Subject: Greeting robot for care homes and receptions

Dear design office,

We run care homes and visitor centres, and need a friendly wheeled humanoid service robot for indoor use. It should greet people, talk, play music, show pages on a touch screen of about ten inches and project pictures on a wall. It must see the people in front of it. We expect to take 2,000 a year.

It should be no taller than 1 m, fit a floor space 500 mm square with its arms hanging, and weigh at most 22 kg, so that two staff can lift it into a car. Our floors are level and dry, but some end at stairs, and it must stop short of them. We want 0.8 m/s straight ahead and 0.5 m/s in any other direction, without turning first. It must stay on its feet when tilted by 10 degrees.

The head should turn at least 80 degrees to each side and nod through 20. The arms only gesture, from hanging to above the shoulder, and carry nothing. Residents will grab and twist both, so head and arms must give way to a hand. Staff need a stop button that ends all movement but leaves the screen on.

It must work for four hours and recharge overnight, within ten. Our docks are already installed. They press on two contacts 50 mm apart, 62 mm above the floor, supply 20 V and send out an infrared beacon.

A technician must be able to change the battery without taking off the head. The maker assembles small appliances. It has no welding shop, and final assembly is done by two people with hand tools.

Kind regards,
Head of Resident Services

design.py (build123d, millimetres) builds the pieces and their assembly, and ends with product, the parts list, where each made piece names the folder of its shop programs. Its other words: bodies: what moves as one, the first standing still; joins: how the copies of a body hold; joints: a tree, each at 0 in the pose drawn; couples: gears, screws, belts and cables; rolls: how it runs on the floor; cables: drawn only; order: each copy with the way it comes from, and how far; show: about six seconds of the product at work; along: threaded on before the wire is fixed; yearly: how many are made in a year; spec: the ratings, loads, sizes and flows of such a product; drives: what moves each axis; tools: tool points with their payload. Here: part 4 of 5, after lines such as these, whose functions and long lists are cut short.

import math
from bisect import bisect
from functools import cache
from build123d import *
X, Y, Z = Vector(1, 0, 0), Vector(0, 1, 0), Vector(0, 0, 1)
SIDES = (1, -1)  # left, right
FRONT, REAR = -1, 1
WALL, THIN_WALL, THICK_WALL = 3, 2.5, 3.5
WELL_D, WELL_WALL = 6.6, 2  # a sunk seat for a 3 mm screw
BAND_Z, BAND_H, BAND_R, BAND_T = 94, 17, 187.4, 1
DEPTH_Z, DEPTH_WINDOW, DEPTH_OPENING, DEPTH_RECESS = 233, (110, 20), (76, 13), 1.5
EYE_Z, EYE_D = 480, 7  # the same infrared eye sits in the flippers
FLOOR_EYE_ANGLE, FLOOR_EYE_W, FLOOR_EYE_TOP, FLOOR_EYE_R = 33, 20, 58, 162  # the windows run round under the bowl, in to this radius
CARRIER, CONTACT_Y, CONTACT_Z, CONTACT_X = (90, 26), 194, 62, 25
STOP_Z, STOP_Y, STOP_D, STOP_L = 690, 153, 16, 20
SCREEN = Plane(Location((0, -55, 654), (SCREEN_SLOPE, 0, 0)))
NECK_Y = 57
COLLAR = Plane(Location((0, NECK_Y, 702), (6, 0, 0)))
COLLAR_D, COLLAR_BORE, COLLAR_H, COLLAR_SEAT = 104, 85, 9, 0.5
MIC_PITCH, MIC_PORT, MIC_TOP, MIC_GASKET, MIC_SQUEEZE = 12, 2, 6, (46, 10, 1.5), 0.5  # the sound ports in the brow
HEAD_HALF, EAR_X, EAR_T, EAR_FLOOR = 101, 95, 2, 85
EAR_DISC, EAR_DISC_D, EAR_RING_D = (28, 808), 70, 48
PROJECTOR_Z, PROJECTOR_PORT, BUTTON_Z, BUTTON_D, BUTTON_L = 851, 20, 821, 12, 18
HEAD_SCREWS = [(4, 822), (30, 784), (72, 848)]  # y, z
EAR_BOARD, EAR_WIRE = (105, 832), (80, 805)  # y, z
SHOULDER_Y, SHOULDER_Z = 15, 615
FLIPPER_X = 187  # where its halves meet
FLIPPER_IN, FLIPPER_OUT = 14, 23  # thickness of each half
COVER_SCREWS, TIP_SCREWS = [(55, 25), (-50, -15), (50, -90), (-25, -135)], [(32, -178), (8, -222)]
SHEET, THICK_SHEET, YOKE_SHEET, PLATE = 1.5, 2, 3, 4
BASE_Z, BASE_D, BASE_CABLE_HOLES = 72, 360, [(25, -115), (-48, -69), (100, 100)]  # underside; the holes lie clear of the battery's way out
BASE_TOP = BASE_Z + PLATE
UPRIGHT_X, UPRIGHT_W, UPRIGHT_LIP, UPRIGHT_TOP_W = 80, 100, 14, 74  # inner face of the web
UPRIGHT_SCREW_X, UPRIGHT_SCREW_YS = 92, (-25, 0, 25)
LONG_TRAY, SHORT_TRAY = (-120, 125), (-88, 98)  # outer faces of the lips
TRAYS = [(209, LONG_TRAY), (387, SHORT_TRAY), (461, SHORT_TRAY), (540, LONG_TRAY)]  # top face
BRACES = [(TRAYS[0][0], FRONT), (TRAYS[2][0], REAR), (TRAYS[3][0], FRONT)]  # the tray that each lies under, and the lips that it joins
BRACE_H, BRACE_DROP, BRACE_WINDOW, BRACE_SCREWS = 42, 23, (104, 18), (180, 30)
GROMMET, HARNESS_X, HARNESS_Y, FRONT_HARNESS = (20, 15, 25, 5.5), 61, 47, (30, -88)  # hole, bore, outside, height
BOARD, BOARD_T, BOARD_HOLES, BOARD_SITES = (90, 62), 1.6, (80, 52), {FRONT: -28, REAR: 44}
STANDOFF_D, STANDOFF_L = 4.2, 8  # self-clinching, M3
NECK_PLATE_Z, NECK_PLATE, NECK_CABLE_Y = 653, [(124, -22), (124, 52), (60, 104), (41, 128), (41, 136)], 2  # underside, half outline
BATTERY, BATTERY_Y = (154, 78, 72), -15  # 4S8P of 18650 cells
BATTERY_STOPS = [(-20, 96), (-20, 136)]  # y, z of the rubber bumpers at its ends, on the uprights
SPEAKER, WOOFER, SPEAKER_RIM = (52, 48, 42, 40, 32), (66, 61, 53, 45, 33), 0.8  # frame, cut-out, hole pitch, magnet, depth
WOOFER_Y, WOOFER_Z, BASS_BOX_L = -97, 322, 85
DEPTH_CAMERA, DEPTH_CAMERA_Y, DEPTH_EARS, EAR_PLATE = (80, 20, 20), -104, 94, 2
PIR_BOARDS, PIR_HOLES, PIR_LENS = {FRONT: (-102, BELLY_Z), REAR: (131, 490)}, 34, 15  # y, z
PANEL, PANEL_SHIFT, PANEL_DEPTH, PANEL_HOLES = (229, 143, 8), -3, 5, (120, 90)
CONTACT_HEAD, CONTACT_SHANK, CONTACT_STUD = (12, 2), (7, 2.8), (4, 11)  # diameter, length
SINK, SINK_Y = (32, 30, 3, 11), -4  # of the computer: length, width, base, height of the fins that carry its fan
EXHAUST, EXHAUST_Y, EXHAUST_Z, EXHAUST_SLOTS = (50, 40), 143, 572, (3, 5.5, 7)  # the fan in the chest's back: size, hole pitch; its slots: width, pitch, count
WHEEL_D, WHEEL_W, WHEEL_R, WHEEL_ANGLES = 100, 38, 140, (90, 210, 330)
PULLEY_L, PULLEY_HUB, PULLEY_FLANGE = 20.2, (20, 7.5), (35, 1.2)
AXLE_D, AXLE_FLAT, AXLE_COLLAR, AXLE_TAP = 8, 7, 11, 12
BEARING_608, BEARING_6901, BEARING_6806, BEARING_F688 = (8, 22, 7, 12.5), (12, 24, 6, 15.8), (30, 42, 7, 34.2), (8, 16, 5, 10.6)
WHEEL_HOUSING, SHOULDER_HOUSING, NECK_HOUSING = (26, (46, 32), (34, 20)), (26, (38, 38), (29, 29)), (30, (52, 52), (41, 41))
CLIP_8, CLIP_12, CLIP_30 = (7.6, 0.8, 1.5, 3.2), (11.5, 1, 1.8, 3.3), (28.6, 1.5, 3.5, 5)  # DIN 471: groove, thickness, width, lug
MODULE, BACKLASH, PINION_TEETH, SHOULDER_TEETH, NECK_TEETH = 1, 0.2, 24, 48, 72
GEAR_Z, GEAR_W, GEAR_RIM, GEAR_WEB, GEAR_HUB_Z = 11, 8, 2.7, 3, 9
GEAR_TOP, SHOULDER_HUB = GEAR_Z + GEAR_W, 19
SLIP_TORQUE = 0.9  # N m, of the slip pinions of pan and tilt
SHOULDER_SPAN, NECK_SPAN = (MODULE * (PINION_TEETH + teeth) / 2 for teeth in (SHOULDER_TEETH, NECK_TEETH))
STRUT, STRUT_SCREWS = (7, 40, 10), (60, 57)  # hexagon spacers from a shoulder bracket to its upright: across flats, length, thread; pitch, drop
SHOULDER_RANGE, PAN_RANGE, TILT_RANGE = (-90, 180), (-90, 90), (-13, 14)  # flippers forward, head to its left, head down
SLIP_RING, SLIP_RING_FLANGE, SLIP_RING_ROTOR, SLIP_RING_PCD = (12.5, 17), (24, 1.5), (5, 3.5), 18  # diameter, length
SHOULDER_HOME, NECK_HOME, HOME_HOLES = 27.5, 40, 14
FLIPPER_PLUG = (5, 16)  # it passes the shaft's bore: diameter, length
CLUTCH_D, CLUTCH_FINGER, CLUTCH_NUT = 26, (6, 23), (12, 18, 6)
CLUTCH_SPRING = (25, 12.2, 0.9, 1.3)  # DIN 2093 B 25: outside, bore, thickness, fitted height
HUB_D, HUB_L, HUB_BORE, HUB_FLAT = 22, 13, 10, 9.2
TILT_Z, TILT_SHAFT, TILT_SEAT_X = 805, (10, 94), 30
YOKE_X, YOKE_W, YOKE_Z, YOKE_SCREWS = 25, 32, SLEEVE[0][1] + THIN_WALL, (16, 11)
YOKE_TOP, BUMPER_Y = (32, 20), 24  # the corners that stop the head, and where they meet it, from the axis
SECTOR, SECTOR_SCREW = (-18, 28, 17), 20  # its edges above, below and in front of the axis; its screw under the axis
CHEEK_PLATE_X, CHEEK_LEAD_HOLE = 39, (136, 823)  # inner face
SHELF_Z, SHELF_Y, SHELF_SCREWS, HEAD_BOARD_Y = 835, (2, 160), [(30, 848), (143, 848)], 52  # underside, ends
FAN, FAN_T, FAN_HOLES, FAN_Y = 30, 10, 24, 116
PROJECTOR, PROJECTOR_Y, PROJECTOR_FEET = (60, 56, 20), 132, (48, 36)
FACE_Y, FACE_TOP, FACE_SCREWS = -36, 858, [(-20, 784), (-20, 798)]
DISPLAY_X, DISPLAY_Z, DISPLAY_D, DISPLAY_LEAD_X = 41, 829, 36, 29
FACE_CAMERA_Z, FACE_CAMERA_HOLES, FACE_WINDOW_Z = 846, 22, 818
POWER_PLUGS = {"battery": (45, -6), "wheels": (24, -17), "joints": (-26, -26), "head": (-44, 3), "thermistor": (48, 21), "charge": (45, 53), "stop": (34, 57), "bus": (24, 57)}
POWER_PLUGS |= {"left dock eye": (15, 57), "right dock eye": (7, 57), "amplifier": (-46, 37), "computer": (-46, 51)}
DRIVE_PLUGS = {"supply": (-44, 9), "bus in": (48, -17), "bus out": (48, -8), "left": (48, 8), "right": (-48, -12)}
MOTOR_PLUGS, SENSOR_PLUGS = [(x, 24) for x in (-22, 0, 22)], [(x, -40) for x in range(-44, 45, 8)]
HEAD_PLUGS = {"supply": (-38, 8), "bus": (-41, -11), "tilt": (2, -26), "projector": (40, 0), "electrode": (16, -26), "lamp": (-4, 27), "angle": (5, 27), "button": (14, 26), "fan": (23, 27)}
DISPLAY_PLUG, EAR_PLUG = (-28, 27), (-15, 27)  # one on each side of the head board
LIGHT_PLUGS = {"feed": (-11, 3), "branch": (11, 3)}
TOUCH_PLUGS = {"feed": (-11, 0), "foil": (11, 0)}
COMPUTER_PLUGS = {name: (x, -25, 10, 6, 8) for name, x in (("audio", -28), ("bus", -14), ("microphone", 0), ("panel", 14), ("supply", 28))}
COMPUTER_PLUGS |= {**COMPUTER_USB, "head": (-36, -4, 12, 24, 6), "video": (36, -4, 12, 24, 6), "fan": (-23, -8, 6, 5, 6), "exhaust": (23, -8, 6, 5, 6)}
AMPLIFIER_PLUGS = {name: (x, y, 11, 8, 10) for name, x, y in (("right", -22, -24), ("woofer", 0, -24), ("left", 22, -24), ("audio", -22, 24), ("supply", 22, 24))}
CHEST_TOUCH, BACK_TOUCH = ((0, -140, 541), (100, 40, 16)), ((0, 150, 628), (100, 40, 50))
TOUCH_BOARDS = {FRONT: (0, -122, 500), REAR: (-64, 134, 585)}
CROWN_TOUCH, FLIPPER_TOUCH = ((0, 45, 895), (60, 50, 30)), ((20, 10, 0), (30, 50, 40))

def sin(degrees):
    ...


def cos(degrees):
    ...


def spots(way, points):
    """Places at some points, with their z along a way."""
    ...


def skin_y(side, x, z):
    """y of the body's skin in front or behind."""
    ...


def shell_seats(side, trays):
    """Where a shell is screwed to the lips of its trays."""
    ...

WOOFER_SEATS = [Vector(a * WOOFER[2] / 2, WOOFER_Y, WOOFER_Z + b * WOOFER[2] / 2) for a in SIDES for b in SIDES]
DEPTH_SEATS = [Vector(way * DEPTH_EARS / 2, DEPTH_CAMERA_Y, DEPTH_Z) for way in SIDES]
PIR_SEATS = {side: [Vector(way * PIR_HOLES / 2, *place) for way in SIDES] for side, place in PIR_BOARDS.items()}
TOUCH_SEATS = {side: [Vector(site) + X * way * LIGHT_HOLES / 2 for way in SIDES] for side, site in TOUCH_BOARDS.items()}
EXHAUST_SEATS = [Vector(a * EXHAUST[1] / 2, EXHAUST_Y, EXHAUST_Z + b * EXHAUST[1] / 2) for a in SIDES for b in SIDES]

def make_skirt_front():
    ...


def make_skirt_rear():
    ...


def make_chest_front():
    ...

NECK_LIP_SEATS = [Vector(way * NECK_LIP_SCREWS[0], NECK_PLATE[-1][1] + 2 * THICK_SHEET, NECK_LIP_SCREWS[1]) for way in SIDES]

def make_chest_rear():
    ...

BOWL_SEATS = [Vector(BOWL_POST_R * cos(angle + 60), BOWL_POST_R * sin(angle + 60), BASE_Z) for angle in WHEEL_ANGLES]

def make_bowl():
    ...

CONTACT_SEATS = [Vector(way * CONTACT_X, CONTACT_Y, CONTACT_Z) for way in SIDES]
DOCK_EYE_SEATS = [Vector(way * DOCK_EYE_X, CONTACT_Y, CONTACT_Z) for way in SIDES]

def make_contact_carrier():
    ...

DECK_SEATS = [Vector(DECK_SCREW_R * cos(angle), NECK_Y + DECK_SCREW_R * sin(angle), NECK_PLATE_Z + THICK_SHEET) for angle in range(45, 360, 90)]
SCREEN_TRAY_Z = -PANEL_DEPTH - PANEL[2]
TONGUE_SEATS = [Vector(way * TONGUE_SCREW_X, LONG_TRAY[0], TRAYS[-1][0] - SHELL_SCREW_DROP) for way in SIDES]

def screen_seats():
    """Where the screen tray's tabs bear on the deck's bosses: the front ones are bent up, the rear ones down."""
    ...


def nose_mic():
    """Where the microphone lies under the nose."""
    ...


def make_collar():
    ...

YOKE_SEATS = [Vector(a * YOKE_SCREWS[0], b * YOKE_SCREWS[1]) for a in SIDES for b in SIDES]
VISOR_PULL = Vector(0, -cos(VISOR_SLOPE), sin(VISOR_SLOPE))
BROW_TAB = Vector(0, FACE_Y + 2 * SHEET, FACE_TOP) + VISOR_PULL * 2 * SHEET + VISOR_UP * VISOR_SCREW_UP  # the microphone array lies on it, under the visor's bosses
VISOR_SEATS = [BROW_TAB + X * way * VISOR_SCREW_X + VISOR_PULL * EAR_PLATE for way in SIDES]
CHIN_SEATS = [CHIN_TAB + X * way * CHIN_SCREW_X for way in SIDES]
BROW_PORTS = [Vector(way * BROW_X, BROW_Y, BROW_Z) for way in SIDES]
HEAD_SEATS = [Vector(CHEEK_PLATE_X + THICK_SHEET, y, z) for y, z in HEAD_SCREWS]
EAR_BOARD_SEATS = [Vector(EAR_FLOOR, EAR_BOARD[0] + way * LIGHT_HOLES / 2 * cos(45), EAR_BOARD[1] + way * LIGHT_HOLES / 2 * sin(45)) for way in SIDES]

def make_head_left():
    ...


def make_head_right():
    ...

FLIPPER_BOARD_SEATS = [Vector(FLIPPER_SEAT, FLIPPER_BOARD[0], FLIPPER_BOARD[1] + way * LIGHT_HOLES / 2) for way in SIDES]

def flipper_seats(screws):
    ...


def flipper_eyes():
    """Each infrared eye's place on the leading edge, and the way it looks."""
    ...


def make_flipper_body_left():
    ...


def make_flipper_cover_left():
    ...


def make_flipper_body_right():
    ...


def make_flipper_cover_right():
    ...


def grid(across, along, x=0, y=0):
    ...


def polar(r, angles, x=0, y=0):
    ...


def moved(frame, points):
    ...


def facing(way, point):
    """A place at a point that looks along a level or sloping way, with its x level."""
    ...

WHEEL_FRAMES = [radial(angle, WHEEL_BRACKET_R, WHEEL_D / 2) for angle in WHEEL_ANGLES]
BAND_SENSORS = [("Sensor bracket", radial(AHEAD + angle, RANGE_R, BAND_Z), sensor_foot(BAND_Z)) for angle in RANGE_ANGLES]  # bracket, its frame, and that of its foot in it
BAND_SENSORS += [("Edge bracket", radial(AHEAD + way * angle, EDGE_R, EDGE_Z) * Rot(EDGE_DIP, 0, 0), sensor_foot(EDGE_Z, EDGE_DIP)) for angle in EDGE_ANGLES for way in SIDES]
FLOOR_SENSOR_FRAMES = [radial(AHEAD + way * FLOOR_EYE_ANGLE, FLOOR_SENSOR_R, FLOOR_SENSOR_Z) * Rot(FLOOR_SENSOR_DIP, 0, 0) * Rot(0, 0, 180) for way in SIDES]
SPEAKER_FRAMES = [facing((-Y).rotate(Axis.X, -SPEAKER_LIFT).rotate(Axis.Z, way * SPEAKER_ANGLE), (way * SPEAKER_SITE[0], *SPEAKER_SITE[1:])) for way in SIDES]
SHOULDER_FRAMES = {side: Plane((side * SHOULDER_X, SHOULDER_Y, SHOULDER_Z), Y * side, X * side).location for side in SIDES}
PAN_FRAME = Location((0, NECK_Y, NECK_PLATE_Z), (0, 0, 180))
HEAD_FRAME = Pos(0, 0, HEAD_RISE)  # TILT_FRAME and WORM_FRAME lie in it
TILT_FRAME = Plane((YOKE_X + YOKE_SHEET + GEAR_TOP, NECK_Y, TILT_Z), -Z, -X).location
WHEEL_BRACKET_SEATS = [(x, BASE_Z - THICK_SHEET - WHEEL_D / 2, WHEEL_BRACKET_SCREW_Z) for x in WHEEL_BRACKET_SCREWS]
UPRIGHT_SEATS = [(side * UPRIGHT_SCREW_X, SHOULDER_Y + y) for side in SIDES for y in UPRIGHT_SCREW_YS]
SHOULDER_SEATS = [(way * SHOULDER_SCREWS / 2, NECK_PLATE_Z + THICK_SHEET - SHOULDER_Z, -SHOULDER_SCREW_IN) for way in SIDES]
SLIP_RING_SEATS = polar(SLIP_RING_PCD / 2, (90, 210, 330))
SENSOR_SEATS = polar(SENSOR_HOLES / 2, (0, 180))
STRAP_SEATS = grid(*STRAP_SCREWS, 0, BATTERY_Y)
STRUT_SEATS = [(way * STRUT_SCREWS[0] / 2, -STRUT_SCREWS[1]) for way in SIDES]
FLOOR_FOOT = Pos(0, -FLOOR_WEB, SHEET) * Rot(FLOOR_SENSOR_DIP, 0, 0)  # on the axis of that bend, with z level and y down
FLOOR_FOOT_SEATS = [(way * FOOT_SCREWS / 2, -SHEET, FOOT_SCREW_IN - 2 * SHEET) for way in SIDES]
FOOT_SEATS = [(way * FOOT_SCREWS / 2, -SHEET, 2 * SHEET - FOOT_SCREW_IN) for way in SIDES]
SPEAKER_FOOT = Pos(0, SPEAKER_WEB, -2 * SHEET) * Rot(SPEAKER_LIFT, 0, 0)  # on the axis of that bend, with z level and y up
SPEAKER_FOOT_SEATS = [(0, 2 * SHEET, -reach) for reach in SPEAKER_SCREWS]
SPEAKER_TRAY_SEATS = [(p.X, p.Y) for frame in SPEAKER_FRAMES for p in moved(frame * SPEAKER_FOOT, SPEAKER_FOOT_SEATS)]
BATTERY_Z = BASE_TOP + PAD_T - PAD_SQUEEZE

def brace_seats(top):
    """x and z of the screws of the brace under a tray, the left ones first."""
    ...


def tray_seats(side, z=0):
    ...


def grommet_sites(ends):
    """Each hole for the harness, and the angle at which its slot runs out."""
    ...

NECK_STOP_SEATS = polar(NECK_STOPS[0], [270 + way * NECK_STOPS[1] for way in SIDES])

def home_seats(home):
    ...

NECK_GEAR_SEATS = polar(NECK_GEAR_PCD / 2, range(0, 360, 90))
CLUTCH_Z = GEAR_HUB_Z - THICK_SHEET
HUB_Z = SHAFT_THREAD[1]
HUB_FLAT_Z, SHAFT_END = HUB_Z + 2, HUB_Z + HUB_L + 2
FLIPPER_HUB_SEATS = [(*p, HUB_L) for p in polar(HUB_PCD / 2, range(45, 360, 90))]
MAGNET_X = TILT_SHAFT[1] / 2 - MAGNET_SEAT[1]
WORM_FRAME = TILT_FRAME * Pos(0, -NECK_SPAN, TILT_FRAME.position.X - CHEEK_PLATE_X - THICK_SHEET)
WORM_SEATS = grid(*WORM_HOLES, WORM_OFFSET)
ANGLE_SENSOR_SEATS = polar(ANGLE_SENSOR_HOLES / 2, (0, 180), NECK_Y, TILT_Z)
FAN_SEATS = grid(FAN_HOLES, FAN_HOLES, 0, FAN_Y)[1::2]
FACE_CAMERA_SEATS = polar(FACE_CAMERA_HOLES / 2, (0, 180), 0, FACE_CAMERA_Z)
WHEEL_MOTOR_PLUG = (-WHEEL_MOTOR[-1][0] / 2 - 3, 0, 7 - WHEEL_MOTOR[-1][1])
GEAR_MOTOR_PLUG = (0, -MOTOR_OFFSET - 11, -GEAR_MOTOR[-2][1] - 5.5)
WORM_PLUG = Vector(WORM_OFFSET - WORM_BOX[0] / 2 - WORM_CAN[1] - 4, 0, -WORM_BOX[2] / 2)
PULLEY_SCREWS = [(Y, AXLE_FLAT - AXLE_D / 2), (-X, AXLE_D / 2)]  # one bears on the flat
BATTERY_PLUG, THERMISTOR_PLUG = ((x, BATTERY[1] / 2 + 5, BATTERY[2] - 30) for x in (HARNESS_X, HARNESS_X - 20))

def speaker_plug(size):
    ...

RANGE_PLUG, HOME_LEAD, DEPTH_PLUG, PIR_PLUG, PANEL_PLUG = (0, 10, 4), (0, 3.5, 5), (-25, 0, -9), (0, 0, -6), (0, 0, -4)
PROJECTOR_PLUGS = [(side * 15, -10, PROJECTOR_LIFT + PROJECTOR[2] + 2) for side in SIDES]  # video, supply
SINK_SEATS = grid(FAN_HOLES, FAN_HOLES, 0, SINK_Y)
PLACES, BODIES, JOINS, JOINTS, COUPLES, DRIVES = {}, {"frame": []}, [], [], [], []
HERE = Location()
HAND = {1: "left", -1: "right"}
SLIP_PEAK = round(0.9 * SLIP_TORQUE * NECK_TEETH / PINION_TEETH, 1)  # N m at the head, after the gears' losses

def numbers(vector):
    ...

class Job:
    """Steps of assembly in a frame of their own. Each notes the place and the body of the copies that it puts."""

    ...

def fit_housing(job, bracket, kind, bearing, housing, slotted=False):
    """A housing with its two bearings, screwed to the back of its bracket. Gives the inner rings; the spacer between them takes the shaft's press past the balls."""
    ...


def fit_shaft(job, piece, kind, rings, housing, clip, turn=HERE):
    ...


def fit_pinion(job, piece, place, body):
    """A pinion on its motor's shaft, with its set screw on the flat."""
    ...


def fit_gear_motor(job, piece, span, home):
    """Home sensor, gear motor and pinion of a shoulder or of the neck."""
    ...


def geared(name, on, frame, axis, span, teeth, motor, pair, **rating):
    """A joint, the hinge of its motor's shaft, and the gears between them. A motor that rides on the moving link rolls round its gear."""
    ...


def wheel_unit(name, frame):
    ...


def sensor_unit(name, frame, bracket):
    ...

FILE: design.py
def floor_sensor_unit(name, frame):
    job = Job(name, frame)
    job.clinch(job.put("Floor bracket"), SENSOR_SEATS, -Z, -SHEET)
    job.put("Range sensor", HERE, Z, 20)
    job.screw("Screw M3x5", SENSOR_SEATS, Z, EAR_PLATE)
    return job


def speaker_unit(side, frame):
    job, seats, rim = Job(f"{HAND[side]} speaker", frame), grid(SPEAKER[2], SPEAKER[2]), -SHEET - SPEAKER_RIM
    baffle = job.put("Speaker bracket")
    job.clinch(baffle, seats, Z)
    job.put("Speaker", Pos(0, 0, rim), -Z, 20)
    job.put("Speaker box", Pos(0, 0, rim), -Z, 50)
    job.screw("Screw M3x8", seats, -Z, rim - THIN_WALL, 70)
    job.put("Speaker ring", HERE, Z, 20, glue=baffle)
    return job


def upright_unit(side):
    job = Job(f"{HAND[side]} upright", Pos(0, SHOULDER_Y) * Rot(0, 0, 90 - 90 * side))
    sheet, web = job.put("Upright"), job.beside(job.frame * facing(X, (UPRIGHT_X, 0, SHOULDER_Z)))
    job.clinch(sheet, [(UPRIGHT_SCREW_X, y) for y in UPRIGHT_SCREW_YS], -Z, NECK_PLATE_Z - SHEET)
    for top, lip in BRACES:
        job.clinch(sheet, [(x, lip * side * (UPRIGHT_W / 2 - SHEET), z) for x, z in brace_seats(top)[:2]], Y * -lip * side)
    web.clinch(sheet, SLIP_RING_SEATS, Z, SHEET, 2.5)
    web.put("Slip ring", HERE, -Z, 20)
    web.screw("Screw M2.5x5", SLIP_RING_SEATS, -Z, -SLIP_RING_FLANGE[1])
    web.put("Strut", [Pos(*p, SHEET) for p in STRUT_SEATS], Z, 20)
    web.screw("Screw M4x8", STRUT_SEATS, -Z)
    job.put("Bumper", [Pos(UPRIGHT_X, side * (y - SHOULDER_Y), z) * Rot(0, 90, 0) for y, z in BATTERY_STOPS], -X, 20, glue=sheet)
    return job


def fit_board(job, sheet, piece, place):
    """A board on four standoffs in a sheet whose top lies at the place."""
    seats = moved(place, [(*p, -SHEET) for p in grid(*BOARD_HOLES)])
    job.put("Standoff", [Pos(p) for p in seats], -Z, 20, press=sheet)
    job.put(piece, place * Pos(0, 0, STANDOFF_L - SHEET), Z, 30)
    job.screw("Screw M3x6", [p + Z * (STANDOFF_L + BOARD_T) for p in seats], Z)


def tray_unit(top, ends, boards):
    job = Job(f"tray at {top}", Pos(0, 0, top))
    sheet = job.put("Long tray" if ends == LONG_TRAY else "Short tray")
    for side in SIDES:
        job.clinch(sheet, [Vector(p) - X * side * 2 * SHEET for p in tray_seats(side)], X * -side)
    job.clinch(sheet, [p - Y * SHEET for p in shell_seats(REAR, [(0, ends)])], -Y)
    if top == TRAYS[0][0]:
        job.clinch(sheet, SPEAKER_TRAY_SEATS, -Z, -SHEET)
    job.put("Grommet", [Pos(x, y, -SHEET / 2) for x, y, _ in grommet_sites(ends)], Z, 15, snap=sheet)
    for side, piece in boards.items():
        fit_board(job, sheet, piece, Pos(0, BOARD_SITES[side]))
        if piece == "Computer":
            sink = job.beside(PLACES[piece][0] * Pos(0, 0, BOARD_T + SINK[3]))
            sink.put("Fan", Pos(0, SINK_Y), Z, 20)
            sink.screw("Screw M3x14", SINK_SEATS, Z, FAN_T)
    return job


def pan_unit():
    job = Job("pan", PAN_FRAME)
    plate = job.put("Neck plate", PAN_FRAME.inverse())
    job.clinch(plate, [(p.X, p.Y) for p in moved(PAN_FRAME.inverse(), DECK_SEATS)] + home_seats(NECK_HOME), -Z)
    job.clinch(plate, moved(PAN_FRAME.inverse(), [p - Y * THICK_SHEET for p in NECK_LIP_SEATS]), Y)
    rings = fit_housing(job, plate, "Neck", BEARING_6806, NECK_HOUSING)
    job.put("Small grommet", Pos(0, NECK_Y - NECK_CABLE_Y, THICK_SHEET / 2), Z, 15, snap=plate)
    job.screw("Screw M5x8", NECK_STOP_SEATS, Z, THICK_SHEET)
    job.put("Nut M5", [Pos(p) * Rot(180, 0, 90) for p in NECK_STOP_SEATS], -Z, 40)
    motor, small = fit_gear_motor(job, "Slip pinion", NECK_SPAN, NECK_HOME)
    neck = Job("neck", PAN_FRAME, "pan")
    tube, gear = neck.put("Neck tube"), neck.put("Neck gear", HERE, -Z, 60)
    neck.screw("Screw M3x8", NECK_GEAR_SEATS, -Z, GEAR_TOP - GEAR_WEB, 60)
    job.take(neck, Z, 70)
    JOINS.extend([inner, tube, "press"] for inner in rings)
    job.put("Neck circlip", Pos(0, 0, -NECK_HOUSING[0] - CLIP_30[1]), -Z, 50, "pan", snap=tube)
    geared("pan", "frame", PAN_FRAME, Z, PAN_RANGE, NECK_TEETH, motor, (small, gear), rated=1.9, peak=SLIP_PEAK, speed=60)
    return job


def at_rest(side):
    """How a shoulder's shaft is turned when its flipper hangs: the clutch's finger is on top in the middle of the range."""
    return Rot(0, 0, side * sum(SHOULDER_RANGE) / 2)


def shoulder_unit(side):
    """It has no hard stop: a hand turns the flipper on against the clutch, and its leads, sleeved as a flexible coupling, turn the slip ring."""
    job, turn = Job(f"{HAND[side]} shoulder", SHOULDER_FRAMES[side]), at_rest(side)
    bracket = job.put("Shoulder bracket")
    job.clinch(bracket, home_seats(SHOULDER_HOME), -Z)
    job.clinch(bracket, [Vector(p) - Y * 2 * THICK_SHEET for p in SHOULDER_SEATS], -Y, d=4)
    rings = fit_housing(job, bracket, "Shoulder", BEARING_6901, SHOULDER_HOUSING)
    motor, small = fit_gear_motor(job, "Pinion", SHOULDER_SPAN, SHOULDER_HOME)
    fit_shaft(job, "Shoulder shaft", "Shoulder", rings, SHOULDER_HOUSING, CLIP_12, turn)
    spring = GEAR_TOP + THICK_SHEET
    clutch = [("Clutch plate", turn * Pos(0, 0, CLUTCH_Z)), ("Shoulder gear", HERE), ("Clutch washer", turn * Pos(0, 0, GEAR_TOP)), ("Clutch spring", Pos(0, 0, spring))]
    clutch += [("Clutch nut", Pos(0, 0, spring + CLUTCH_SPRING[3] + k * CLUTCH_NUT[2])) for k in (0, 1)]  # the second locks the setting
    gear = [job.put(piece, place, Z, 50, job.name) for piece, place in clutch][1]
    geared(job.name, "frame", job.frame, Z * -side, SHOULDER_RANGE, SHOULDER_TEETH, motor, (small, gear), rated=1.25, peak=1.5, speed=90)
    return job


def screen_unit():
    job, holder = Job("screen", SCREEN.location), Job("screen tray")
    panel = job.put("Panel", Pos(0, PANEL_SHIFT, SCREEN_TRAY_Z))
    job.put("Screen gasket", Pos(0, 0, -PANEL_DEPTH), Z, 20, glue=panel)
    holder.clinch(holder.put("Screen tray", job.frame), [p - Y * SHEET for p in TONGUE_SEATS], -Y)
    job.take(holder, -Z, 30)
    job.screw("Screw M3x5", grid(*PANEL_HOLES, 0, PANEL_SHIFT), -Z, SCREEN_TRAY_Z - SHEET, 40)
    return job


def bowl_unit():
    job = Job("bowl")
    bowl = job.put("Bowl")
    for way in SIDES:
        job.put("Floor window", Rot(0, 0, way * FLOOR_EYE_ANGLE), Vector(way * sin(FLOOR_EYE_ANGLE), -cos(FLOOR_EYE_ANGLE)), 30, glue=bowl)
    contacts = Job("contacts")
    carrier = contacts.put("Contact carrier", glue=bowl)
    contacts.put("Charge contact", spots(Y, CONTACT_SEATS), Y, 25)
    contacts.put("Large washer", spots(-Y, [p - Y * WALL for p in CONTACT_SEATS]), -Y, 40)
    contacts.put("Nut M4", spots(-Y, [p - Y * (WALL + 1) for p in CONTACT_SEATS]), -Y, 40)
    contacts.put("Dock receiver", spots(Y, DOCK_EYE_SEATS), Y, 25, glue=carrier)
    job.take(contacts, Y, 30)
    return job


def front_skirt_unit():
    job, woofer = Job("front skirt"), facing(-Y, (0, WOOFER_Y + SPEAKER_RIM, WOOFER_Z))
    shell = job.put("Skirt front")
    job.put("Band", Pos(0, 0, BAND_Z), -Y, 200, glue=shell)
    job.put("Depth window", HERE, -Y, 30, glue=shell)
    job.put("Depth camera", facing(-Y, (0, DEPTH_CAMERA_Y, DEPTH_Z)), Y, 120)
    job.screw("Tapping screw 2.9x9.5", [p + Y * EAR_PLATE for p in DEPTH_SEATS], Y, travel=120)
    job.put("Woofer", woofer, Y, 120)
    job.put("Bass box", woofer, Y, 120)
    job.screw("Tapping screw 2.9x9.5", [p + Y * (SPEAKER_RIM + THIN_WALL) for p in WOOFER_SEATS], Y, travel=120)
    return job


def chest_unit(side):
    job, out = Job("front chest" if side == FRONT else "rear chest"), Y * side
    shell = job.put("Chest front" if side == FRONT else "Chest rear")
    job.put("Chest electrode" if side == FRONT else "Back electrode", HERE, -out, 60, glue=shell)
    job.put("Presence sensor", facing(out, (0, *PIR_BOARDS[side])), -out, 60)
    job.screw("Tapping screw 2.9x9.5", [p - out * BOARD_T for p in PIR_SEATS[side]], -out, travel=60)
    job.put("Touch board", facing(-out, TOUCH_BOARDS[side]), -out, 60)
    job.screw("Tapping screw 2.9x9.5", [p - out * BOARD_T for p in TOUCH_SEATS[side]], -out, travel=60)
    if side == FRONT:
        job.put("Infrared eye", facing(out, (0, skin_y(FRONT, 0, EYE_Z), EYE_Z)), out, 30, glue=shell)
    else:
        job.unit(["Stop switch", "Stop switch cap"], facing(Y, (0, STOP_Y, STOP_Z)), Y, 50)
        job.put("Stop switch nut", facing(-Y, (0, STOP_Y - WALL, STOP_Z)), -Y, 60)
        job.put("Exhaust fan", facing(-Y, (0, EXHAUST_Y, EXHAUST_Z)), -Y, 60)
        job.screw("Tapping screw 2.9x16", [p - Y * FAN_T for p in EXHAUST_SEATS], -Y, travel=60)
    return job


def deck_unit():
    job = Job("deck")
    job.put("Microphone", Pos(nose_mic()), Z, 20, glue=(deck := job.put("Deck")))
    job.take(screen_unit(), -Z, 100)
    job.screw("Tapping screw 2.9x9.5", [p - Z * SHEET for p in screen_seats()], -Z, travel=100)
    return job, deck


def yoke_unit():
    job = Job("yoke", HEAD_FRAME, "pan")
    shaft = job.put("Tilt shaft", facing(X, (0, NECK_Y, TILT_Z)))
    left, clamp = Job("left yoke arm", job.frame * Pos(0, NECK_Y), "pan"), job.beside(job.frame * TILT_FRAME * Pos(SECTOR_SCREW, 0, GEAR_TOP - GEAR_WEB) * Rot(180, 0, 0), "pan")
    arm = left.put("Yoke arm")
    left.clinch(arm, [(YOKE_X, 0, TILT_Z - SECTOR_SCREW)], -X, d=4)
    job.take(left, X, 50)
    JOINS.append([arm, shaft, "press"])
    job.put("Yoke arm", Pos(0, NECK_Y) * Rot(0, 0, 180), -X, 50, press=shaft)
    sector = job.put("Tilt sector", TILT_FRAME, X, 30)
    clamp.put("Large washer", HERE, Z, 20)
    clamp.screw("Screw M4x10", [(0, 0)], Z, 1)
    job.put("Tilt spacer", facing(-X, (-YOKE_X - YOKE_SHEET, NECK_Y, TILT_Z)), -X, 30)
    return job, shaft, sector


def cheek_unit(side, shaft, sector):
    job, out = Job(f"{HAND[side]} cheek plate", HEAD_FRAME, "tilt"), X * side
    plate = job.put("Cheek plate", Pos(side * (CHEEK_PLATE_X + 1) - 1, 0))
    job.clinch(plate, [(side * CHEEK_PLATE_X, *p) for p in HEAD_SCREWS[:-1] + ANGLE_SENSOR_SEATS * (side < 0)], -out)
    seat = facing(out, (side * (CHEEK_PLATE_X - 1), NECK_Y, TILT_Z))
    outer, inner = job.step([job.note("Tilt bearing outer ring", seat), job.note("Tilt bearing inner ring", seat, "pan")], -out, 20)
    JOINS.extend([[outer, plate, "press"], [inner, shaft, "press"]])
    if side > 0:
        turn = Rot(0, 0, 180 / PINION_TEETH)
        motor = job.step([job.note("Worm motor", WORM_FRAME), job.note("Worm motor shaft", WORM_FRAME * turn, "tilt motor")], X, 30)
        job.screw("Screw M3x6", moved(WORM_FRAME, [(*p, THICK_SHEET) for p in WORM_SEATS]), -X)
        small = fit_pinion(job, "Slip pinion", job.frame * TILT_FRAME * Pos(0, -NECK_SPAN) * turn, "tilt motor")
        geared("tilt", "pan", job.frame * TILT_FRAME, -Z, TILT_RANGE, NECK_TEETH, motor, (small, sector), rated=1.35, peak=SLIP_PEAK, speed=45)
    else:
        job.put("Small grommet", facing(X, (-CHEEK_PLATE_X - THICK_SHEET / 2, *CHEEK_LEAD_HOLE)), out, 15, snap=plate)
    return job


def shelf_unit():
    job, top, rear = Job("head shelf", HEAD_FRAME, "tilt"), SHELF_Z + SHEET, SHELF_Y[1] + 2 * SHEET
    sheet = job.put("Head shelf")
    for side in SIDES:
        job.clinch(sheet, [(side * (CHEEK_PLATE_X - SHEET), *p) for p in SHELF_SCREWS + HEAD_SCREWS[-1:]], X * -side)
    job.clinch(sheet, FAN_SEATS, Z, top)
    job.put("Bumper", [Pos(*p, SHELF_Z) for p in grid(2 * YOKE_X + YOKE_SHEET, 2 * BUMPER_Y, 0, NECK_Y)], -Z, 20, glue=sheet)
    fit_board(job, sheet, "Head board", Pos(0, HEAD_BOARD_Y, top) * Rot(0, 0, 90))
    job.put("Projector", Pos(0, PROJECTOR_Y, top), Z, 40)
    job.screw("Screw M3x6", grid(*PROJECTOR_FEET, 0, PROJECTOR_Y), -Z, SHELF_Z)
    job.put("Fan", Pos(0, FAN_Y, SHELF_Z) * Rot(180, 0, 0), -Z, 30)
    job.screw("Screw M3x14", FAN_SEATS, -Z, SHELF_Z - FAN_T)
    job.unit(["Power button", "Power button cap"], facing(Y, (0, rear, BUTTON_Z)), Y, 40)
    job.put("Power button nut", facing(-Y, (0, rear - SHEET, BUTTON_Z)), -Y, 24)
    job.then_aside(-Z * 30)
    return job


def face_unit():
    job, glass = Job("face", HEAD_FRAME, "tilt"), Job("visor", HEAD_FRAME, "tilt")
    plate = job.put("Face plate")
    job.clinch(plate, [(x, FACE_Y + SHEET, z) for x, z in FACE_CAMERA_SEATS], Y)
    for side in SIDES:
        job.clinch(plate, [(side * (CHEEK_PLATE_X - SHEET), *p) for p in FACE_SCREWS], X * -side)
    job.put("Eye display", [facing(-Y, (way * DISPLAY_X, FACE_Y, DISPLAY_Z)) for way in SIDES], -Y, 20, glue=plate)
    job.put("Face camera", facing(-Y, (0, FACE_Y, FACE_CAMERA_Z)), -Y, 30)
    job.screw("Screw M3x5", [(x, FACE_Y - EAR_PLATE, z) for x, z in FACE_CAMERA_SEATS], -Y)
    visor = glass.put("Visor")
    glass.put("Crown electrode", HERE, -Z, 60, glue=visor)
    for piece, port in zip(("Brow camera", "Brow lamp"), BROW_PORTS):
        glass.put(piece, facing(VISOR_PULL, port - VISOR_PULL * WALL), VISOR_PULL, 30, glue=visor)
    gasket = glass.put("Microphone gasket", facing(VISOR_PULL, BROW_TAB + VISOR_PULL * MIC_TOP), -VISOR_PULL, 40, glue=visor)
    glass.put("Microphone array", facing(VISOR_PULL, BROW_TAB), -VISOR_PULL, 40, glue=gasket)
    job.take(glass, VISOR_PULL, 120)
    job.screw("Tapping screw 2.9x16", [p - VISOR_PULL * (EAR_PLATE + SHEET) for p in VISOR_SEATS], -VISOR_PULL, travel=40)
    job.screw("Tapping screw 2.9x16", [p - VISOR_PULL * SHEET for p in CHIN_SEATS], -VISOR_PULL, travel=40)
    return job


def sided(side, points):
    return [Vector(side * p.X, p.Y, p.Z) for p in points]


def fit_light_board(job, seats, out):
    job.put("Light board", Plane((seats[0] + seats[1]) / 2, (seats[0] - seats[1]) * out.X, out).location, out, 30)
    job.screw("Tapping screw 2.9x9.5", [p + out * BOARD_T for p in seats], out)


def close_head(job, side):
    out = X * side
    half = job.put(f"Head {HAND[side]}", HERE, out, 110)
    for piece, seats in (("Screw M3x6", HEAD_SEATS[:-1]), ("Screw M3x8", HEAD_SEATS[-1:])):  # the last goes on into the shelf
        job.screw(piece, [p + out * WELL_WALL for p in sided(side, seats)], out, travel=70)
    fit_light_board(job, sided(side, EAR_BOARD_SEATS), out)
    light = job.put("Ear light", Pos(side * (EAR_X - EAR_T / 2), 0), out, 20, glue=half)  # on tape that peels off
    job.put("Microphone", facing(out, (side * EAR_X, *EAR_DISC)), out, 20, glue=light)
    job.put(f"Ear disc {HAND[side]}", Pos(side * EAR_X, 0), out, 20, glue=light)


def flipper_unit(side):
    """It is closed on the bench, with its lead hanging out of the hub. That is plugged to the slip ring's at the shaft's mouth, and the pair is pushed into the bore."""
    hand, out = HAND[side], X * side
    job, outer = (Job(f"{hand} {name}", Pos(side * FLIPPER_X, SHOULDER_Y, SHOULDER_Z), f"{hand} shoulder") for name in ("flipper", "cover"))
    body = job.put(f"Flipper body {hand}")
    fit_light_board(job, sided(side, FLIPPER_BOARD_SEATS), out)
    job.put("Infrared eye", [facing(way, at) for at, way in flipper_eyes()], out, 20, glue=body)
    outer.put(f"Flipper electrode {hand}", HERE, -out, 30, glue=outer.put(f"Flipper cover {hand}"))
    job.take(outer, out, 40)
    job.put(f"Flipper tip {hand}", HERE, out, 40)
    job.screw("Tapping screw 2.9x9.5", [p - out * WELL_WALL for p in sided(side, flipper_seats(COVER_SCREWS + TIP_SCREWS))], -out)
    hub = job.frame.inverse() * SHOULDER_FRAMES[side] * at_rest(side) * Pos(0, 0, HUB_Z)
    job.put("Flipper hub", hub, -out, 20)
    job.screw("Tapping screw 2.9x16", moved(hub, FLIPPER_HUB_SEATS), -out)
    return job

def assemble():
    """The whole robot from the base plate up. Gives its steps and the wheels' tyres."""
    robot, tyres = Job("robot"), {}
    beside = robot.beside
    plate = robot.put("Base plate")
    robot.put("Base grommet", [Pos(*p, BASE_Z + PLATE / 2) for p in BASE_CABLE_HOLES], Z, 15, snap=plate)
    for name, frame in zip(("rear wheel", "right wheel", "left wheel"), WHEEL_FRAMES):
        unit, tyres[name] = wheel_unit(name, frame)
        robot.take(unit, -Z, 100)
        beside(frame).screw("Screw M4x6", WHEEL_BRACKET_SEATS, -Y, travel=50)
    for k, (bracket, frame, foot) in enumerate(BAND_SENSORS, 1):
        robot.take(sensor_unit(f"range sensor {k}", frame, bracket), Z, 60)
        beside(frame * foot).screw("Screw M3x5", FOOT_SEATS, Y, travel=40)
    for side, frame in zip(SIDES, FLOOR_SENSOR_FRAMES):
        robot.take(floor_sensor_unit(f"{HAND[side]} floor sensor", frame), -Z, 60)
        beside(frame * FLOOR_FOOT).screw("Screw M3x5", FLOOR_FOOT_SEATS, Y, travel=40)
    robot.put("Battery pad", Pos(0, BATTERY_Y, BASE_TOP), Z, 130, glue=plate)
    robot.put("Battery", Pos(0, BATTERY_Y, BATTERY_Z), Z, 130)
    robot.put("Battery strap", [Pos(0, BATTERY_Y) * Rot(0, 0, turn) for turn in (0, 180)], Z, 130)
    robot.screw("Screw M4x6", STRAP_SEATS, Z, BASE_TOP + SHEET, 130)
    for side in SIDES:
        robot.take(upright_unit(side), Z, 130)
        robot.screw("Screw M4x6", [seat for seat in UPRIGHT_SEATS if seat[0] * side > 0], Z, BASE_TOP + SHEET, 50)
        robot.then_aside(X * side * 120)
    boards = [{FRONT: "Drive board", REAR: "Power board"}, {FRONT: "Amplifier"}, {REAR: "Drive board"}, {FRONT: "Computer"}]
    for (top, ends), cards in zip(TRAYS, boards):
        robot.take(tray_unit(top, ends, cards), Y * (FRONT if ends == LONG_TRAY else REAR), 260)
        for side in SIDES:
            robot.screw("Screw M3x5", tray_seats(side, top), X * side)
    for top, lip in BRACES:
        y = SHOULDER_Y + lip * UPRIGHT_W / 2
        robot.put("Cross brace", facing(Y * lip, (0, y, top - BRACE_DROP)), Y * lip, 5)
        robot.then_aside(X * 220)
        robot.screw("Screw M3x5", [(x, y + lip * SHEET, z) for x, z in brace_seats(top)], Y * lip)
    for side, frame in zip(SIDES, SPEAKER_FRAMES):
        foot = beside(frame * SPEAKER_FOOT)
        foot.take(speaker_unit(side, frame), Z, 120)
        foot.screw("Screw M3x5", SPEAKER_FOOT_SEATS, Y, travel=40)
    robot.take(pan_unit(), Z, 90)
    robot.screw("Screw M3x6", UPRIGHT_SEATS, Z, NECK_PLATE_Z + THICK_SHEET)
    for side in SIDES:
        robot.take(shoulder_unit(side), X * side, 90)
        beside(SHOULDER_FRAMES[side]).screw("Screw M4x6", SHOULDER_SEATS, Y)
        beside(SHOULDER_FRAMES[side]).screw("Screw M4x8", STRUT_SEATS, Z, THICK_SHEET)
    robot.take(bowl_unit(), -Z, 90)
    robot.screw("Screw M4x8", [p - Z * THIN_WALL for p in BOWL_SEATS], -Z, travel=60)
    for unit, trays in ((front_skirt_unit(), TRAYS[:2]), (chest_unit(FRONT), TRAYS[2:])):
        robot.take(unit, -Y, 200)
        robot.screw("Tapping screw 3.5x13", [p + Y * SHEET for p in shell_seats(FRONT, trays)], Y, travel=250)
    unit, deck = deck_unit()
    robot.take(unit, Z, 160)
    robot.screw("Screw M3x6", [p + Z * WELL_WALL for p in DECK_SEATS], Z, travel=80)
    robot.screw("Screw M3x6", [p + Y * SHEET for p in TONGUE_SEATS], Y, travel=260)  # from behind, with a 300 mm driver
    robot.put("Collar", COLLAR.offset(-COLLAR_SEAT).location, Z, 50, glue=deck)  # on tape that peels off
    robot.put("Skirt rear", HERE, Y, 200, snap="Skirt front-1")
    robot.take(chest_unit(REAR), Y, 200)
    JOINS.append(["Chest rear-1", "Chest front-1", "snap"])
    robot.screw("Screw M3x5", [p + Y * WELL_WALL for p in shell_seats(REAR, TRAYS)], Y, travel=80)
    robot.screw("Screw M3x6", [p + Y * WELL_WALL for p in NECK_LIP_SEATS], Y, travel=80)

    neck, head = beside(HEAD_FRAME, "pan"), beside(HEAD_FRAME, "tilt")
    neck.put("Neck sleeve", Pos(0, NECK_Y), Z, 70)
    unit, shaft, sector = yoke_unit()
    robot.take(unit, Z, 125)
    neck.screw("Screw M3x10", [p + Y * NECK_Y + Z * (YOKE_Z + YOKE_SHEET) for p in YOKE_SEATS], Z, travel=195)
    for side in SIDES:
        robot.take(cheek_unit(side, shaft, sector), X * side, 60)
    neck.put("Magnet", facing(-X, (-MAGNET_X, NECK_Y, TILT_Z)), -X, 20, glue=shaft)
    face = CHEEK_PLATE_X + THICK_SHEET
    head.put("Angle sensor", facing(-X, (-face, NECK_Y, TILT_Z)), -X, 20)
    head.screw("Screw M3x6", [(-face - EAR_PLATE, *p) for p in ANGLE_SENSOR_SEATS], -X)
    for unit, way, seats in ((shelf_unit(), Z, SHELF_SCREWS), (face_unit(), -Y, FACE_SCREWS)):
        robot.take(unit, way, 150)
        for side in SIDES:
            head.screw("Screw M3x5", [(side * face, *p) for p in seats], X * side, travel=60)
    for side in SIDES:
        close_head(head, side)
    for side in SIDES:
        beside(SHOULDER_FRAMES[side], f"{HAND[side]} shoulder").put("Flipper plug", Pos(0, 0, SHAFT_END - FLIPPER_PLUG[1] / 2), Z, 30)
        robot.take(flipper_unit(side), X * side, 40)
        beside(SHOULDER_FRAMES[side] * at_rest(side), f"{HAND[side]} shoulder").screw("Set screw M4x6", [(0, HUB_FLAT - HUB_BORE / 2 + 6, HUB_Z + HUB_L / 2)], Y, travel=15)
    return robot.steps, tyres


ORDER, TYRES = assemble()


# Cables

SUPPLY, MOTOR, SIGNAL = "red rubber", "black rubber", "grey rubber"
CABLES = []


def course(d, corners):
    """Points and directions along straight runs with rounded corners. A name among the corners is the body that carries those after it."""
    body, way = "frame", []
    for corner in corners:
        if isinstance(corner, str):
            body = corner
        else:
            way += [(body, Vector(p)) for p in (corner if isinstance(corner, list) else [corner])]
    runs = [b - a for (_, a), (_, b) in zip(way, way[1:])]
    room = [run.length * (0.9 if k in (0, len(runs) - 1) else 0.48) for k, run in enumerate(runs)]
    through = [(*way[0], runs[0])]
    for k, (body, corner) in enumerate(way[1:-1]):
        cut = min(room[k], room[k + 1], 2 * d + 5 * d * math.tan(math.radians(runs[k].get_angle(runs[k + 1])) / 2))
        through += [(body, corner + run.normalized() * cut * side, run) for side, run in ((-1, runs[k]), (1, runs[k + 1]))]
    return [(body, at, run.normalized()) for body, at, run in [*through, (*way[-1], runs[-1])]]


def lay(d, finish, through):
    CABLES.append({"d": d, "finish": finish, "through": [[body, numbers(at), numbers(run)] for body, at, run in through]})


def cable(d, finish, *corners):
    """Several cores in one sheath, or a single wire."""
    lay(d, finish, course(d, corners))


def twin(width, *corners):
    """A red and a black wire side by side; signal cores that run with them are left out"""
    through = course(width, corners)
    across = [Plane((0, 0, 0), z_dir=through[0][2]).x_dir * width / 4]
    for (_, _, before), (_, _, after) in zip(through, through[1:]):
        across.append(across[-1] - (before + after) * across[-1].dot(after) / (1 + before.dot(after)))
    for side, finish in zip(SIDES, (SUPPLY, MOTOR)):
        lay(width / 2, finish, [(body, at + shift * side, run) for (body, at, run), shift in zip(through, across)])


def socket(piece, copy, at, way, length):
    """The first run of a cable, out of a socket on a copy."""
    return moved(PLACES[piece][copy - 1], [Vector(at), Vector(at) + way * length])


def plug(piece, copy, site, rise):
    """The same for a plug on a board, up to a height over the board."""
    high = site[4] if len(site) > 2 else 0
    return socket(piece, copy, (*site[:2], BOARD_T + high), Z, rise - high)


def back(run):
    return run[::-1]


def in_bundle(slot, x, y, r=4.8):
    """Six cables lie round a seventh."""
    return polar(r * (slot < 6), [60 * slot], x, y)[0]


def riser(side, slot, start, end):
    """A run through the grommets of one side, from one height to another."""
    return [(*in_bundle(slot, side * HARNESS_X, HARNESS_Y), z) for z in (start, end)]


def over_board(tray, rise):
    return TRAYS[tray][0] + STANDOFF_L - SHEET + BOARD_T + rise


def power(name, rise=30):
    return plug("Power board", 1, POWER_PLUGS[name], rise)


def wheel_board(site, rise=30):
    return plug("Drive board", 1, site, rise)


def joint_board(site, rise=22):
    return plug("Drive board", 2, site, rise)


def computer(name, rise=34):
    return plug("Computer", 1, COMPUTER_PLUGS[name], rise)


def amplifier(name, rise=32):
    return plug("Amplifier", 1, AMPLIFIER_PLUGS[name], rise)


def head_board(site, rise=22):
    return plug("Head board", 1, site, rise)


def in_head(*points):
    """Points that are drawn with the head, where they really stand."""
    return moved(HEAD_FRAME, points)


def neck(slot, start):
    """Up through the neck tube, where it twists, and in a loop under the tilt axis into the head."""
    x, y = in_bundle(slot, 0, NECK_Y, 6)
    return (x, y, start), "pan", in_head((x, y, 725)), "tilt", in_head((3 * x, y - 38, 795))


def from_dock(slot, start, rise):
    """Round the rear wheel, through the base plate and up beside the lowest tray, clear of the battery's way out."""
    x, y = polar(3, [90 * slot], *BASE_CABLE_HOLES[2])[0]
    return [*start, (64, start[1].Y - 8, start[1].Z), *[(x, y, z) for z in (CONTACT_Z - 8, 180)], *[(x - 30, y - 8, z) for z in (200, over_board(0, rise))]]


def wire_supply():
    reach = HARNESS_Y - BATTERY_Y - BATTERY_PLUG[1]
    twin(7.2, socket("Battery", 1, BATTERY_PLUG, Y, reach), riser(1, 6, 0, over_board(0, 50))[1], back(power("battery", 50)))  # 4 mm2
    twin(2, socket("Battery", 1, THERMISTOR_PLUG, Y, reach), riser(1, 2, 170, over_board(0, 14)), back(power("thermistor", 14)))
    for copy, (side, finish) in enumerate(zip(SIDES, (SUPPLY, MOTOR)), 1):
        cable(2, finish, from_dock(copy, socket("Charge contact", copy, -Z * CONTACT_STUD[1], -Z, 8 + 1.5 * side), 28 + 2 * side), back(power("charge", 28 + 2 * side)))
        cable(1.5, SIGNAL, from_dock(copy + 2, socket("Dock receiver", copy, -Z * 8, -Z, 16 - side), 36 + 2 * side), back(power(f"{HAND[side]} dock eye", 36 + 2 * side)))
    twin(6.4, power("wheels", 56), back(wheel_board(DRIVE_PLUGS["supply"], 56)))  # 2.5 mm2
    twin(4.4, power("joints", 70), riser(-1, 3, 345, over_board(2, 46)), back(joint_board(DRIVE_PLUGS["supply"], 46)))  # 1 mm2
    twin(3, power("amplifier", 50), riser(1, 4, 340, over_board(1, 32)), back(amplifier("supply")))
    cable(4, SUPPLY, power("computer", 55), riser(1, 2, 350, 562), (40, 30, 604), (28, -22, 604), back(computer("supply", 45)))
    twin(2.5, power("stop", 45), riser(1, 1, 335, 570), (62, 122, 630), (60, 119, STOP_Z - 6), back(socket("Stop switch", 1, -Z * (STOP_L + 4), -Z, 10)))
    cable(4, SUPPLY, power("head", 45), riser(1, 0, 335, 585), *neck(0, 592), in_head((14, -18, 822), (10, -20, 876)), back(head_board(HEAD_PLUGS["supply"], 30)))
    cable(2.5, SIGNAL, power("bus", 22), back(wheel_board(DRIVE_PLUGS["bus out"], 22)))


def wire_base():
    (front_x, front_y), middle, _ = BASE_CABLE_HOLES
    across, ahead = FRONT_HARNESS
    for copy, length, slot, rise in ((1, 26, 3, 36), (2, 24, 5, 42), (3, 24, 1, 48)):
        through = [(*in_bundle(slot, *hole, 4), z) for hole, ends in ((middle, (WHEEL_D / 2, 105)), ((-across, ahead), (145, over_board(0, rise)))) for z in ends]
        cable(4, MOTOR, socket("Wheel motor", copy, WHEEL_MOTOR_PLUG, -X, length), through, back(wheel_board(MOTOR_PLUGS[copy - 1], rise)))
    count = len(PLACES["Range sensor"])
    for k, (x, y) in enumerate(polar(5, [360 * k / count for k in range(count)], across, ahead)):
        start = socket("Range sensor", k + 1, RANGE_PLUG, Y, 6)
        side = math.copysign(1, start[0].X)
        if start[0].Y < -100 and k < len(BAND_SENSORS):
            way = [(start[0].X * 0.4, -135, 112)]
        elif k < len(BAND_SENSORS):  # outside the uprights, and under the speakers
            way = [(side * 112, 118, 110)] * (start[0].Y > 0) + [(side * 112, -60, 94 + 2 * k), (x + side * 25, -72 - k, 94 + 2 * k), (x, y, 125)][: 2 + (side > 0)]
        else:
            way = [(side * 60, -143, 38), (side * 14 + 10, -134, 42), *[(front_x + 2 * side, front_y, z) for z in (48, 100)]]
        cable(1.5, SIGNAL, start, way, [(x, y, z) for z in (165, over_board(0, 14 + k))], back(wheel_board(SENSOR_PLUGS[k], 14 + k)))
    cable(2.5, SIGNAL, wheel_board(DRIVE_PLUGS["bus in"], 55), riser(1, 6, 350, over_board(2, 26)), back(joint_board(DRIVE_PLUGS["bus out"], 26)))


def wire_chest():
    cable(2.5, SIGNAL, computer("bus", 28), (-36, 20, 580), riser(-1, 0, 575, over_board(2, 32)), back(joint_board(DRIVE_PLUGS["bus in"], 32)))
    cable(2.5, SIGNAL, computer("audio", 38), (-40, 22, 590), riser(-1, 1, 583, over_board(1, 32)), back(amplifier("audio")))
    cable(3.5, SIGNAL, computer("depth", 52), riser(-1, 2, 602, 310), back(socket("Depth camera", 1, DEPTH_PLUG, -Z, 25)))
    cable(1.5, SIGNAL, computer("panel"), back(socket("Panel", 1, PANEL_PLUG, -Z, 20)))
    twin(1.6, computer("microphone", 20), (34, -100, 570), (34, -130, 574), back(socket("Microphone", 1, -Z * 2.7, -Z, 18)))
    twin(1.6, computer("fan", 22), back(socket("Fan", 1, (-FAN / 2, 4, FAN_T / 2), -X, 8)))
    twin(1.6, computer("exhaust", 18), (40, 110, 566), back(socket("Exhaust fan", 1, (EXHAUST[0] / 2, 0, FAN_T / 2), X, 12)))
    twin(2.5, amplifier("woofer", 26), riser(-1, 5, over_board(1, 26), 312), back(socket("Woofer", 1, speaker_plug(WOOFER), -Z, 75)))
    for copy, side in enumerate(SIDES, 1):
        start, window = socket("Speaker", copy, speaker_plug(SPEAKER), -Z, 30), TRAYS[0][0] - BRACE_DROP
        twin(2.5, amplifier(HAND[side], 40), riser(side, 5 if side > 0 else 4, over_board(1, 40), window), [(side * 42, y, window) for y in (-20, -55)], back(start))
    cable(4, MOTOR, socket("Gear motor", 1, GEAR_MOTOR_PLUG, -Z, 20), riser(1, 6, 566, over_board(2, 50)), back(joint_board(MOTOR_PLUGS[1], 50)))
    for copy, side, slot in ((2, 1, 4), (3, -1, 5)):
        start = socket("Gear motor", copy, GEAR_MOTOR_PLUG, -Z, 24)
        cable(4, MOTOR, start, (side * 28, 42, 588), riser(side, slot, 590, over_board(2, 36)), back(joint_board(MOTOR_PLUGS[1 + side], 36)))
    pan_home = socket("Home sensor", 1, HOME_LEAD, Y, NECK_Y - NECK_HOME - HOME_LEAD[1] - NECK_CABLE_Y + 2)
    cable(1.5, SIGNAL, pan_home, (0, NECK_CABLE_Y - 2, 630), riser(-1, 6, 610, over_board(2, 16)), back(joint_board(SENSOR_PLUGS[1], 16)))
    for copy, side in enumerate(SIDES, 2):
        way = [(side * 126, 66, 660), (side * 105, 88, 642), (side * 66, 88, 638)]
        cable(1.5, SIGNAL, socket("Home sensor", copy, HOME_LEAD, Y, 14), way, riser(side, 3, 575, over_board(2, 54)), back(joint_board(SENSOR_PLUGS[-1 if side > 0 else 0], 54)))
    cable(1.5, SIGNAL, socket("Presence sensor", 1, PIR_PLUG, -Z, 20), riser(-1, 6, 440, over_board(2, 12)), back(joint_board(SENSOR_PLUGS[3], 12)))
    cable(1.5, SIGNAL, socket("Presence sensor", 2, PIR_PLUG, -Z, 20), back(joint_board(SENSOR_PLUGS[7])))
    cable(1.5, SIGNAL, socket("Infrared eye", 1, -Z * 8, -Z, 20), back(joint_board(SENSOR_PLUGS[5], 16)))
    for copy, (side, (centre, _), x, site) in enumerate(((FRONT, CHEST_TOUCH, -32, SENSOR_PLUGS[8]), (REAR, BACK_TOUCH, -45, SENSOR_PLUGS[10])), 1):
        foil = Vector(x, skin_y(side, x, centre[2]) - side * (WALL + 0.7), centre[2])
        way = [(x, foil.Y + 10, TOUCH_BOARDS[side][2] + 11), (x, LONG_TRAY[0] + 10, TOUCH_BOARDS[side][2] + 11)] * (side == FRONT)
        cable(1, SIGNAL, foil, foil - Y * side * 10, way, back(plug("Touch board", copy, TOUCH_PLUGS["foil"], 12)))
        way = [(-66, 112, 530)] * (side == REAR)
        twin(2, plug("Touch board", copy, TOUCH_PLUGS["feed"], 14), way, back(joint_board(site, 18)))


def light_plug(copy, name, length=16, d=1):
    return socket("Light board", copy, (*LIGHT_PLUGS[name], BOARD_T + d / 2), Y, length)


def wire_flipper(side):
    hand, copy = HAND[side], 3 + (side < 0)
    body, x = f"{hand} shoulder", side * FLIPPER_X
    rotor, case = (socket("Slip ring", copy - 2, way * length, way, 18) for way, length in ((Z, SLIP_RING_ROTOR[1]), (-Z, SLIP_RING[1])))
    outer, inner = socket("Flipper plug", copy - 2, Z * FLIPPER_PLUG[1] / 2, -Z, FLIPPER_PLUG[1])
    twin(2.5, body, light_plug(copy, "feed", 22, 2.5), (x + side * 3, SHOULDER_Y, SHOULDER_Z), outer)
    twin(2.5, body, inner, rotor[0])
    twin(2.5, case, (side * 50, HARNESS_Y - 4, SHOULDER_Z - 8), riser(side, 5 if side > 0 else 4, 575, over_board(2, 30)), back(joint_board(DRIVE_PLUGS[hand], 30)))
    for k, way in enumerate(([(x, -25, 585)], [(x, 2, 470)])):
        cable(1, SIGNAL, body, light_plug(copy, "branch"), way, back(socket("Infrared eye", 2 + k + 2 * (side < 0), -Z * 8, -Z, 8)))
    foil = side * (FLIPPER_X + FLIPPER_OUT - THIN_WALL - 2.5), SHOULDER_Y + FLIPPER_TOUCH[0][1], SHOULDER_Z - 15
    cable(1, SIGNAL, body, light_plug(copy, "branch", 10), Vector(foil) - X * side * 8, foil)


def wire_head():
    cable(2.5, SIGNAL, computer("head", 48), *neck(2, 598), in_head((-6, -12, 822), (0, -10, 868)), back(head_board(HEAD_PLUGS["bus"])))
    cable(3, SIGNAL, computer("microphones", 36), *neck(4, 584), in_head((-8, -6, 816), (-8, -6, 884)), back(socket("Microphone array", 1, (-8, 6, 2), Y, 10)))
    cable(3, SIGNAL, computer("face", 36), *neck(5, 584), back(socket("Face camera", 1, (0, -7, 3), -Y, 16)))
    cable(3, SIGNAL, computer("brow", 42), *neck(1, 602), in_head((20, -12, 815), (20, -12, 850)), back(socket("Brow camera", 1, -Z * 11, -Z, 15)))
    cable(3, SIGNAL, computer("video", 28), *neck(3, 576), in_head((-18, -12, 820), (-18, -12, 880)), back(socket("Projector", 1, PROJECTOR_PLUGS[0], Z, 17)))
    (hole_y, hole_z), outside = CHEEK_LEAD_HOLE, -CHEEK_PLATE_X - 10
    leads = [
        (2, "projector", socket("Projector", 1, PROJECTOR_PLUGS[1], Z, 10)),
        (2, "tilt", [*socket("Worm motor", 1, WORM_PLUG, -X, 10), *in_head((30, 102, 876))]),
        (1.6, "lamp", [*socket("Brow lamp", 1, -Z * 9, -Z, 12), *in_head((-52, 10, 868))]),
        (1.6, "button", [*socket("Power button", 1, -Z * (BUTTON_L + 4), -Z, 7), *in_head((outside, hole_y - 1, hole_z - 1.5), (outside, 108, 868), (-31, 101, 870))]),
        (1.6, "fan", [*socket("Fan", 2, (-FAN / 2, -6, FAN_T / 2), -X, 10), *in_head((-24, hole_y + 0.5, hole_z + 1.5), (outside - 4, hole_y + 0.5, hole_z + 1.5), (outside - 3, 116, 868), (-33, 108, 873))]),
    ]
    for d, name, way in leads:
        twin(d, "tilt", way, back(head_board(HEAD_PLUGS[name], 26)))
    cable(1.5, SIGNAL, "tilt", socket("Angle sensor", 1, (0, 11, 5), Y, 50), back(head_board(HEAD_PLUGS["angle"], 26)))
    cable(1, SIGNAL, "tilt", in_head(*[Vector(CROWN_TOUCH[0]) + Z * rise for rise in (4, -15)]), back(head_board(HEAD_PLUGS["electrode"], 26)))
    for copy, side in enumerate(SIDES, 1):
        display, ear = ((x, -side * y) for x, y in (DISPLAY_PLUG, EAR_PLUG))
        cable(1.2, SIGNAL, "tilt", socket("Eye display", copy, (side * (DISPLAY_LEAD_X - DISPLAY_X), 0, 0), -Z, 30), in_head((side * DISPLAY_LEAD_X, -4, 862)), back(head_board(display, 18)))
        pocket = [(side * (EAR_FLOOR + 5), EAR_WIRE[0] - 4, EAR_WIRE[1] + 18), *[(side * x, *EAR_WIRE) for x in (EAR_FLOOR + 5, 72)]]
        twin(1.6, "tilt", light_plug(copy, "feed", 10, 1.6), in_head(*pocket, (side * 58, 45, 868)), back(head_board(ear)))
        twin(1, "tilt", light_plug(copy, "branch", 12), back(socket("Microphone", copy + 1, -Z * 2.7, -Z, 5)))


wire_supply()
wire_base()
wire_chest()
for hand in SIDES:
    wire_flipper(hand)
wire_head()


WHITE, SILVER, SMOKED, BLACK = "#f2f2f0 plastic", "#b9bbbe paint", "#0c0c10 plastic", "black plastic"
WHEEL_MOTOR_UNIT = "planetary gear motor PG36-555, 12 V 2 A, 27:1, 200 rpm, 0.9 N m, with encoder"
GEAR_MOTOR_UNIT = "gear motor 37 mm, 12 V, 35 rpm, 0.7 N m, encoder"
WORM_MOTOR_UNIT = "worm gear motor JGY-370, 12 V 0.3 A, 30 rpm, 0.5 N m, with socket"
OMNI_WHEEL_UNIT = "double-row omni wheel 100 x 38, 12 rubber rollers, 8 mm D bore, 20 kg"
NECK_BEARING = "thin section bearing 30 x 42 x 7, radial, 2.9 kN"
TILT_BEARING = "flanged ball bearing F688ZZ, 8 x 16 x 5"
SLIP_PINION_UNIT = f"spur pinion module 1, 24 teeth, on a friction slip clutch preset to {SLIP_TORQUE} N m, bore 6, M3 set screw"
STOP_UNIT = "emergency stop switch 16 mm, red 30 mm mushroom head, twist to release, normally closed, 3 A, with socket"
POWER_UNIT = "panel push button 12 mm, momentary, long button, 2 A"
TRIP = 300


def made(folder, material, finish, **more):
    return {"folder": folder, "material": material, "finish": finish, **more}


def bought(name, material, finish, grams, **more):
    return {"bought": name, "material": material, "finish": finish, "grams": grams, **more}


def thread(male, d, pitch, start, end):
    return {"male": male, "d": d, "pitch": pitch, "from": numbers(start), "to": numbers(end)}


def tapped(points, depth, z=0):
    return [thread(False, 3, 0.5, (*p, z), (*p, z + depth)) for p in points]


def pulley_threads():
    return [thread(False, 4, 0.7, *(Z * PULLEY_HUB[1] / 2 + way * d / 2 for d in (AXLE_D, PULLEY_HUB[0]))) for way, _ in PULLEY_SCREWS]


def strut_threads():
    _, length, depth = STRUT
    return [thread(False, 4, 0.7, Z * start, Z * end) for start, end in ((0, depth), (length, length - depth))]


def copies(name, piece):
    return [place * piece for place in PLACES[name]]


if __name__ == "__main__":
    assembly = Compound(children=[
        *copies("Skirt front", make_skirt_front()),  # Skirt front
        *copies("Skirt rear", make_skirt_rear()),  # Skirt rear
        *copies("Chest front", make_chest_front()),  # Chest front
        *copies("Chest rear", make_chest_rear()),  # Chest rear
        *copies("Head left", make_head_left()),  # Head left
        *copies("Head right", make_head_right()),  # Head right
        *copies("Flipper cover left", make_flipper_cover_left()),  # Flipper cover left
        *copies("Flipper cover right", make_flipper_cover_right()),  # Flipper cover right
        *copies("Contact carrier", make_contact_carrier()),  # Contact carrier
        *copies("Bowl", make_bowl()),  # Bowl
        *copies("Collar", make_collar()),  # Collar
        *copies("Flipper body left", make_flipper_body_left()),  # Flipper body left
        *copies("Flipper body right", make_flipper_body_right()),  # Flipper body right
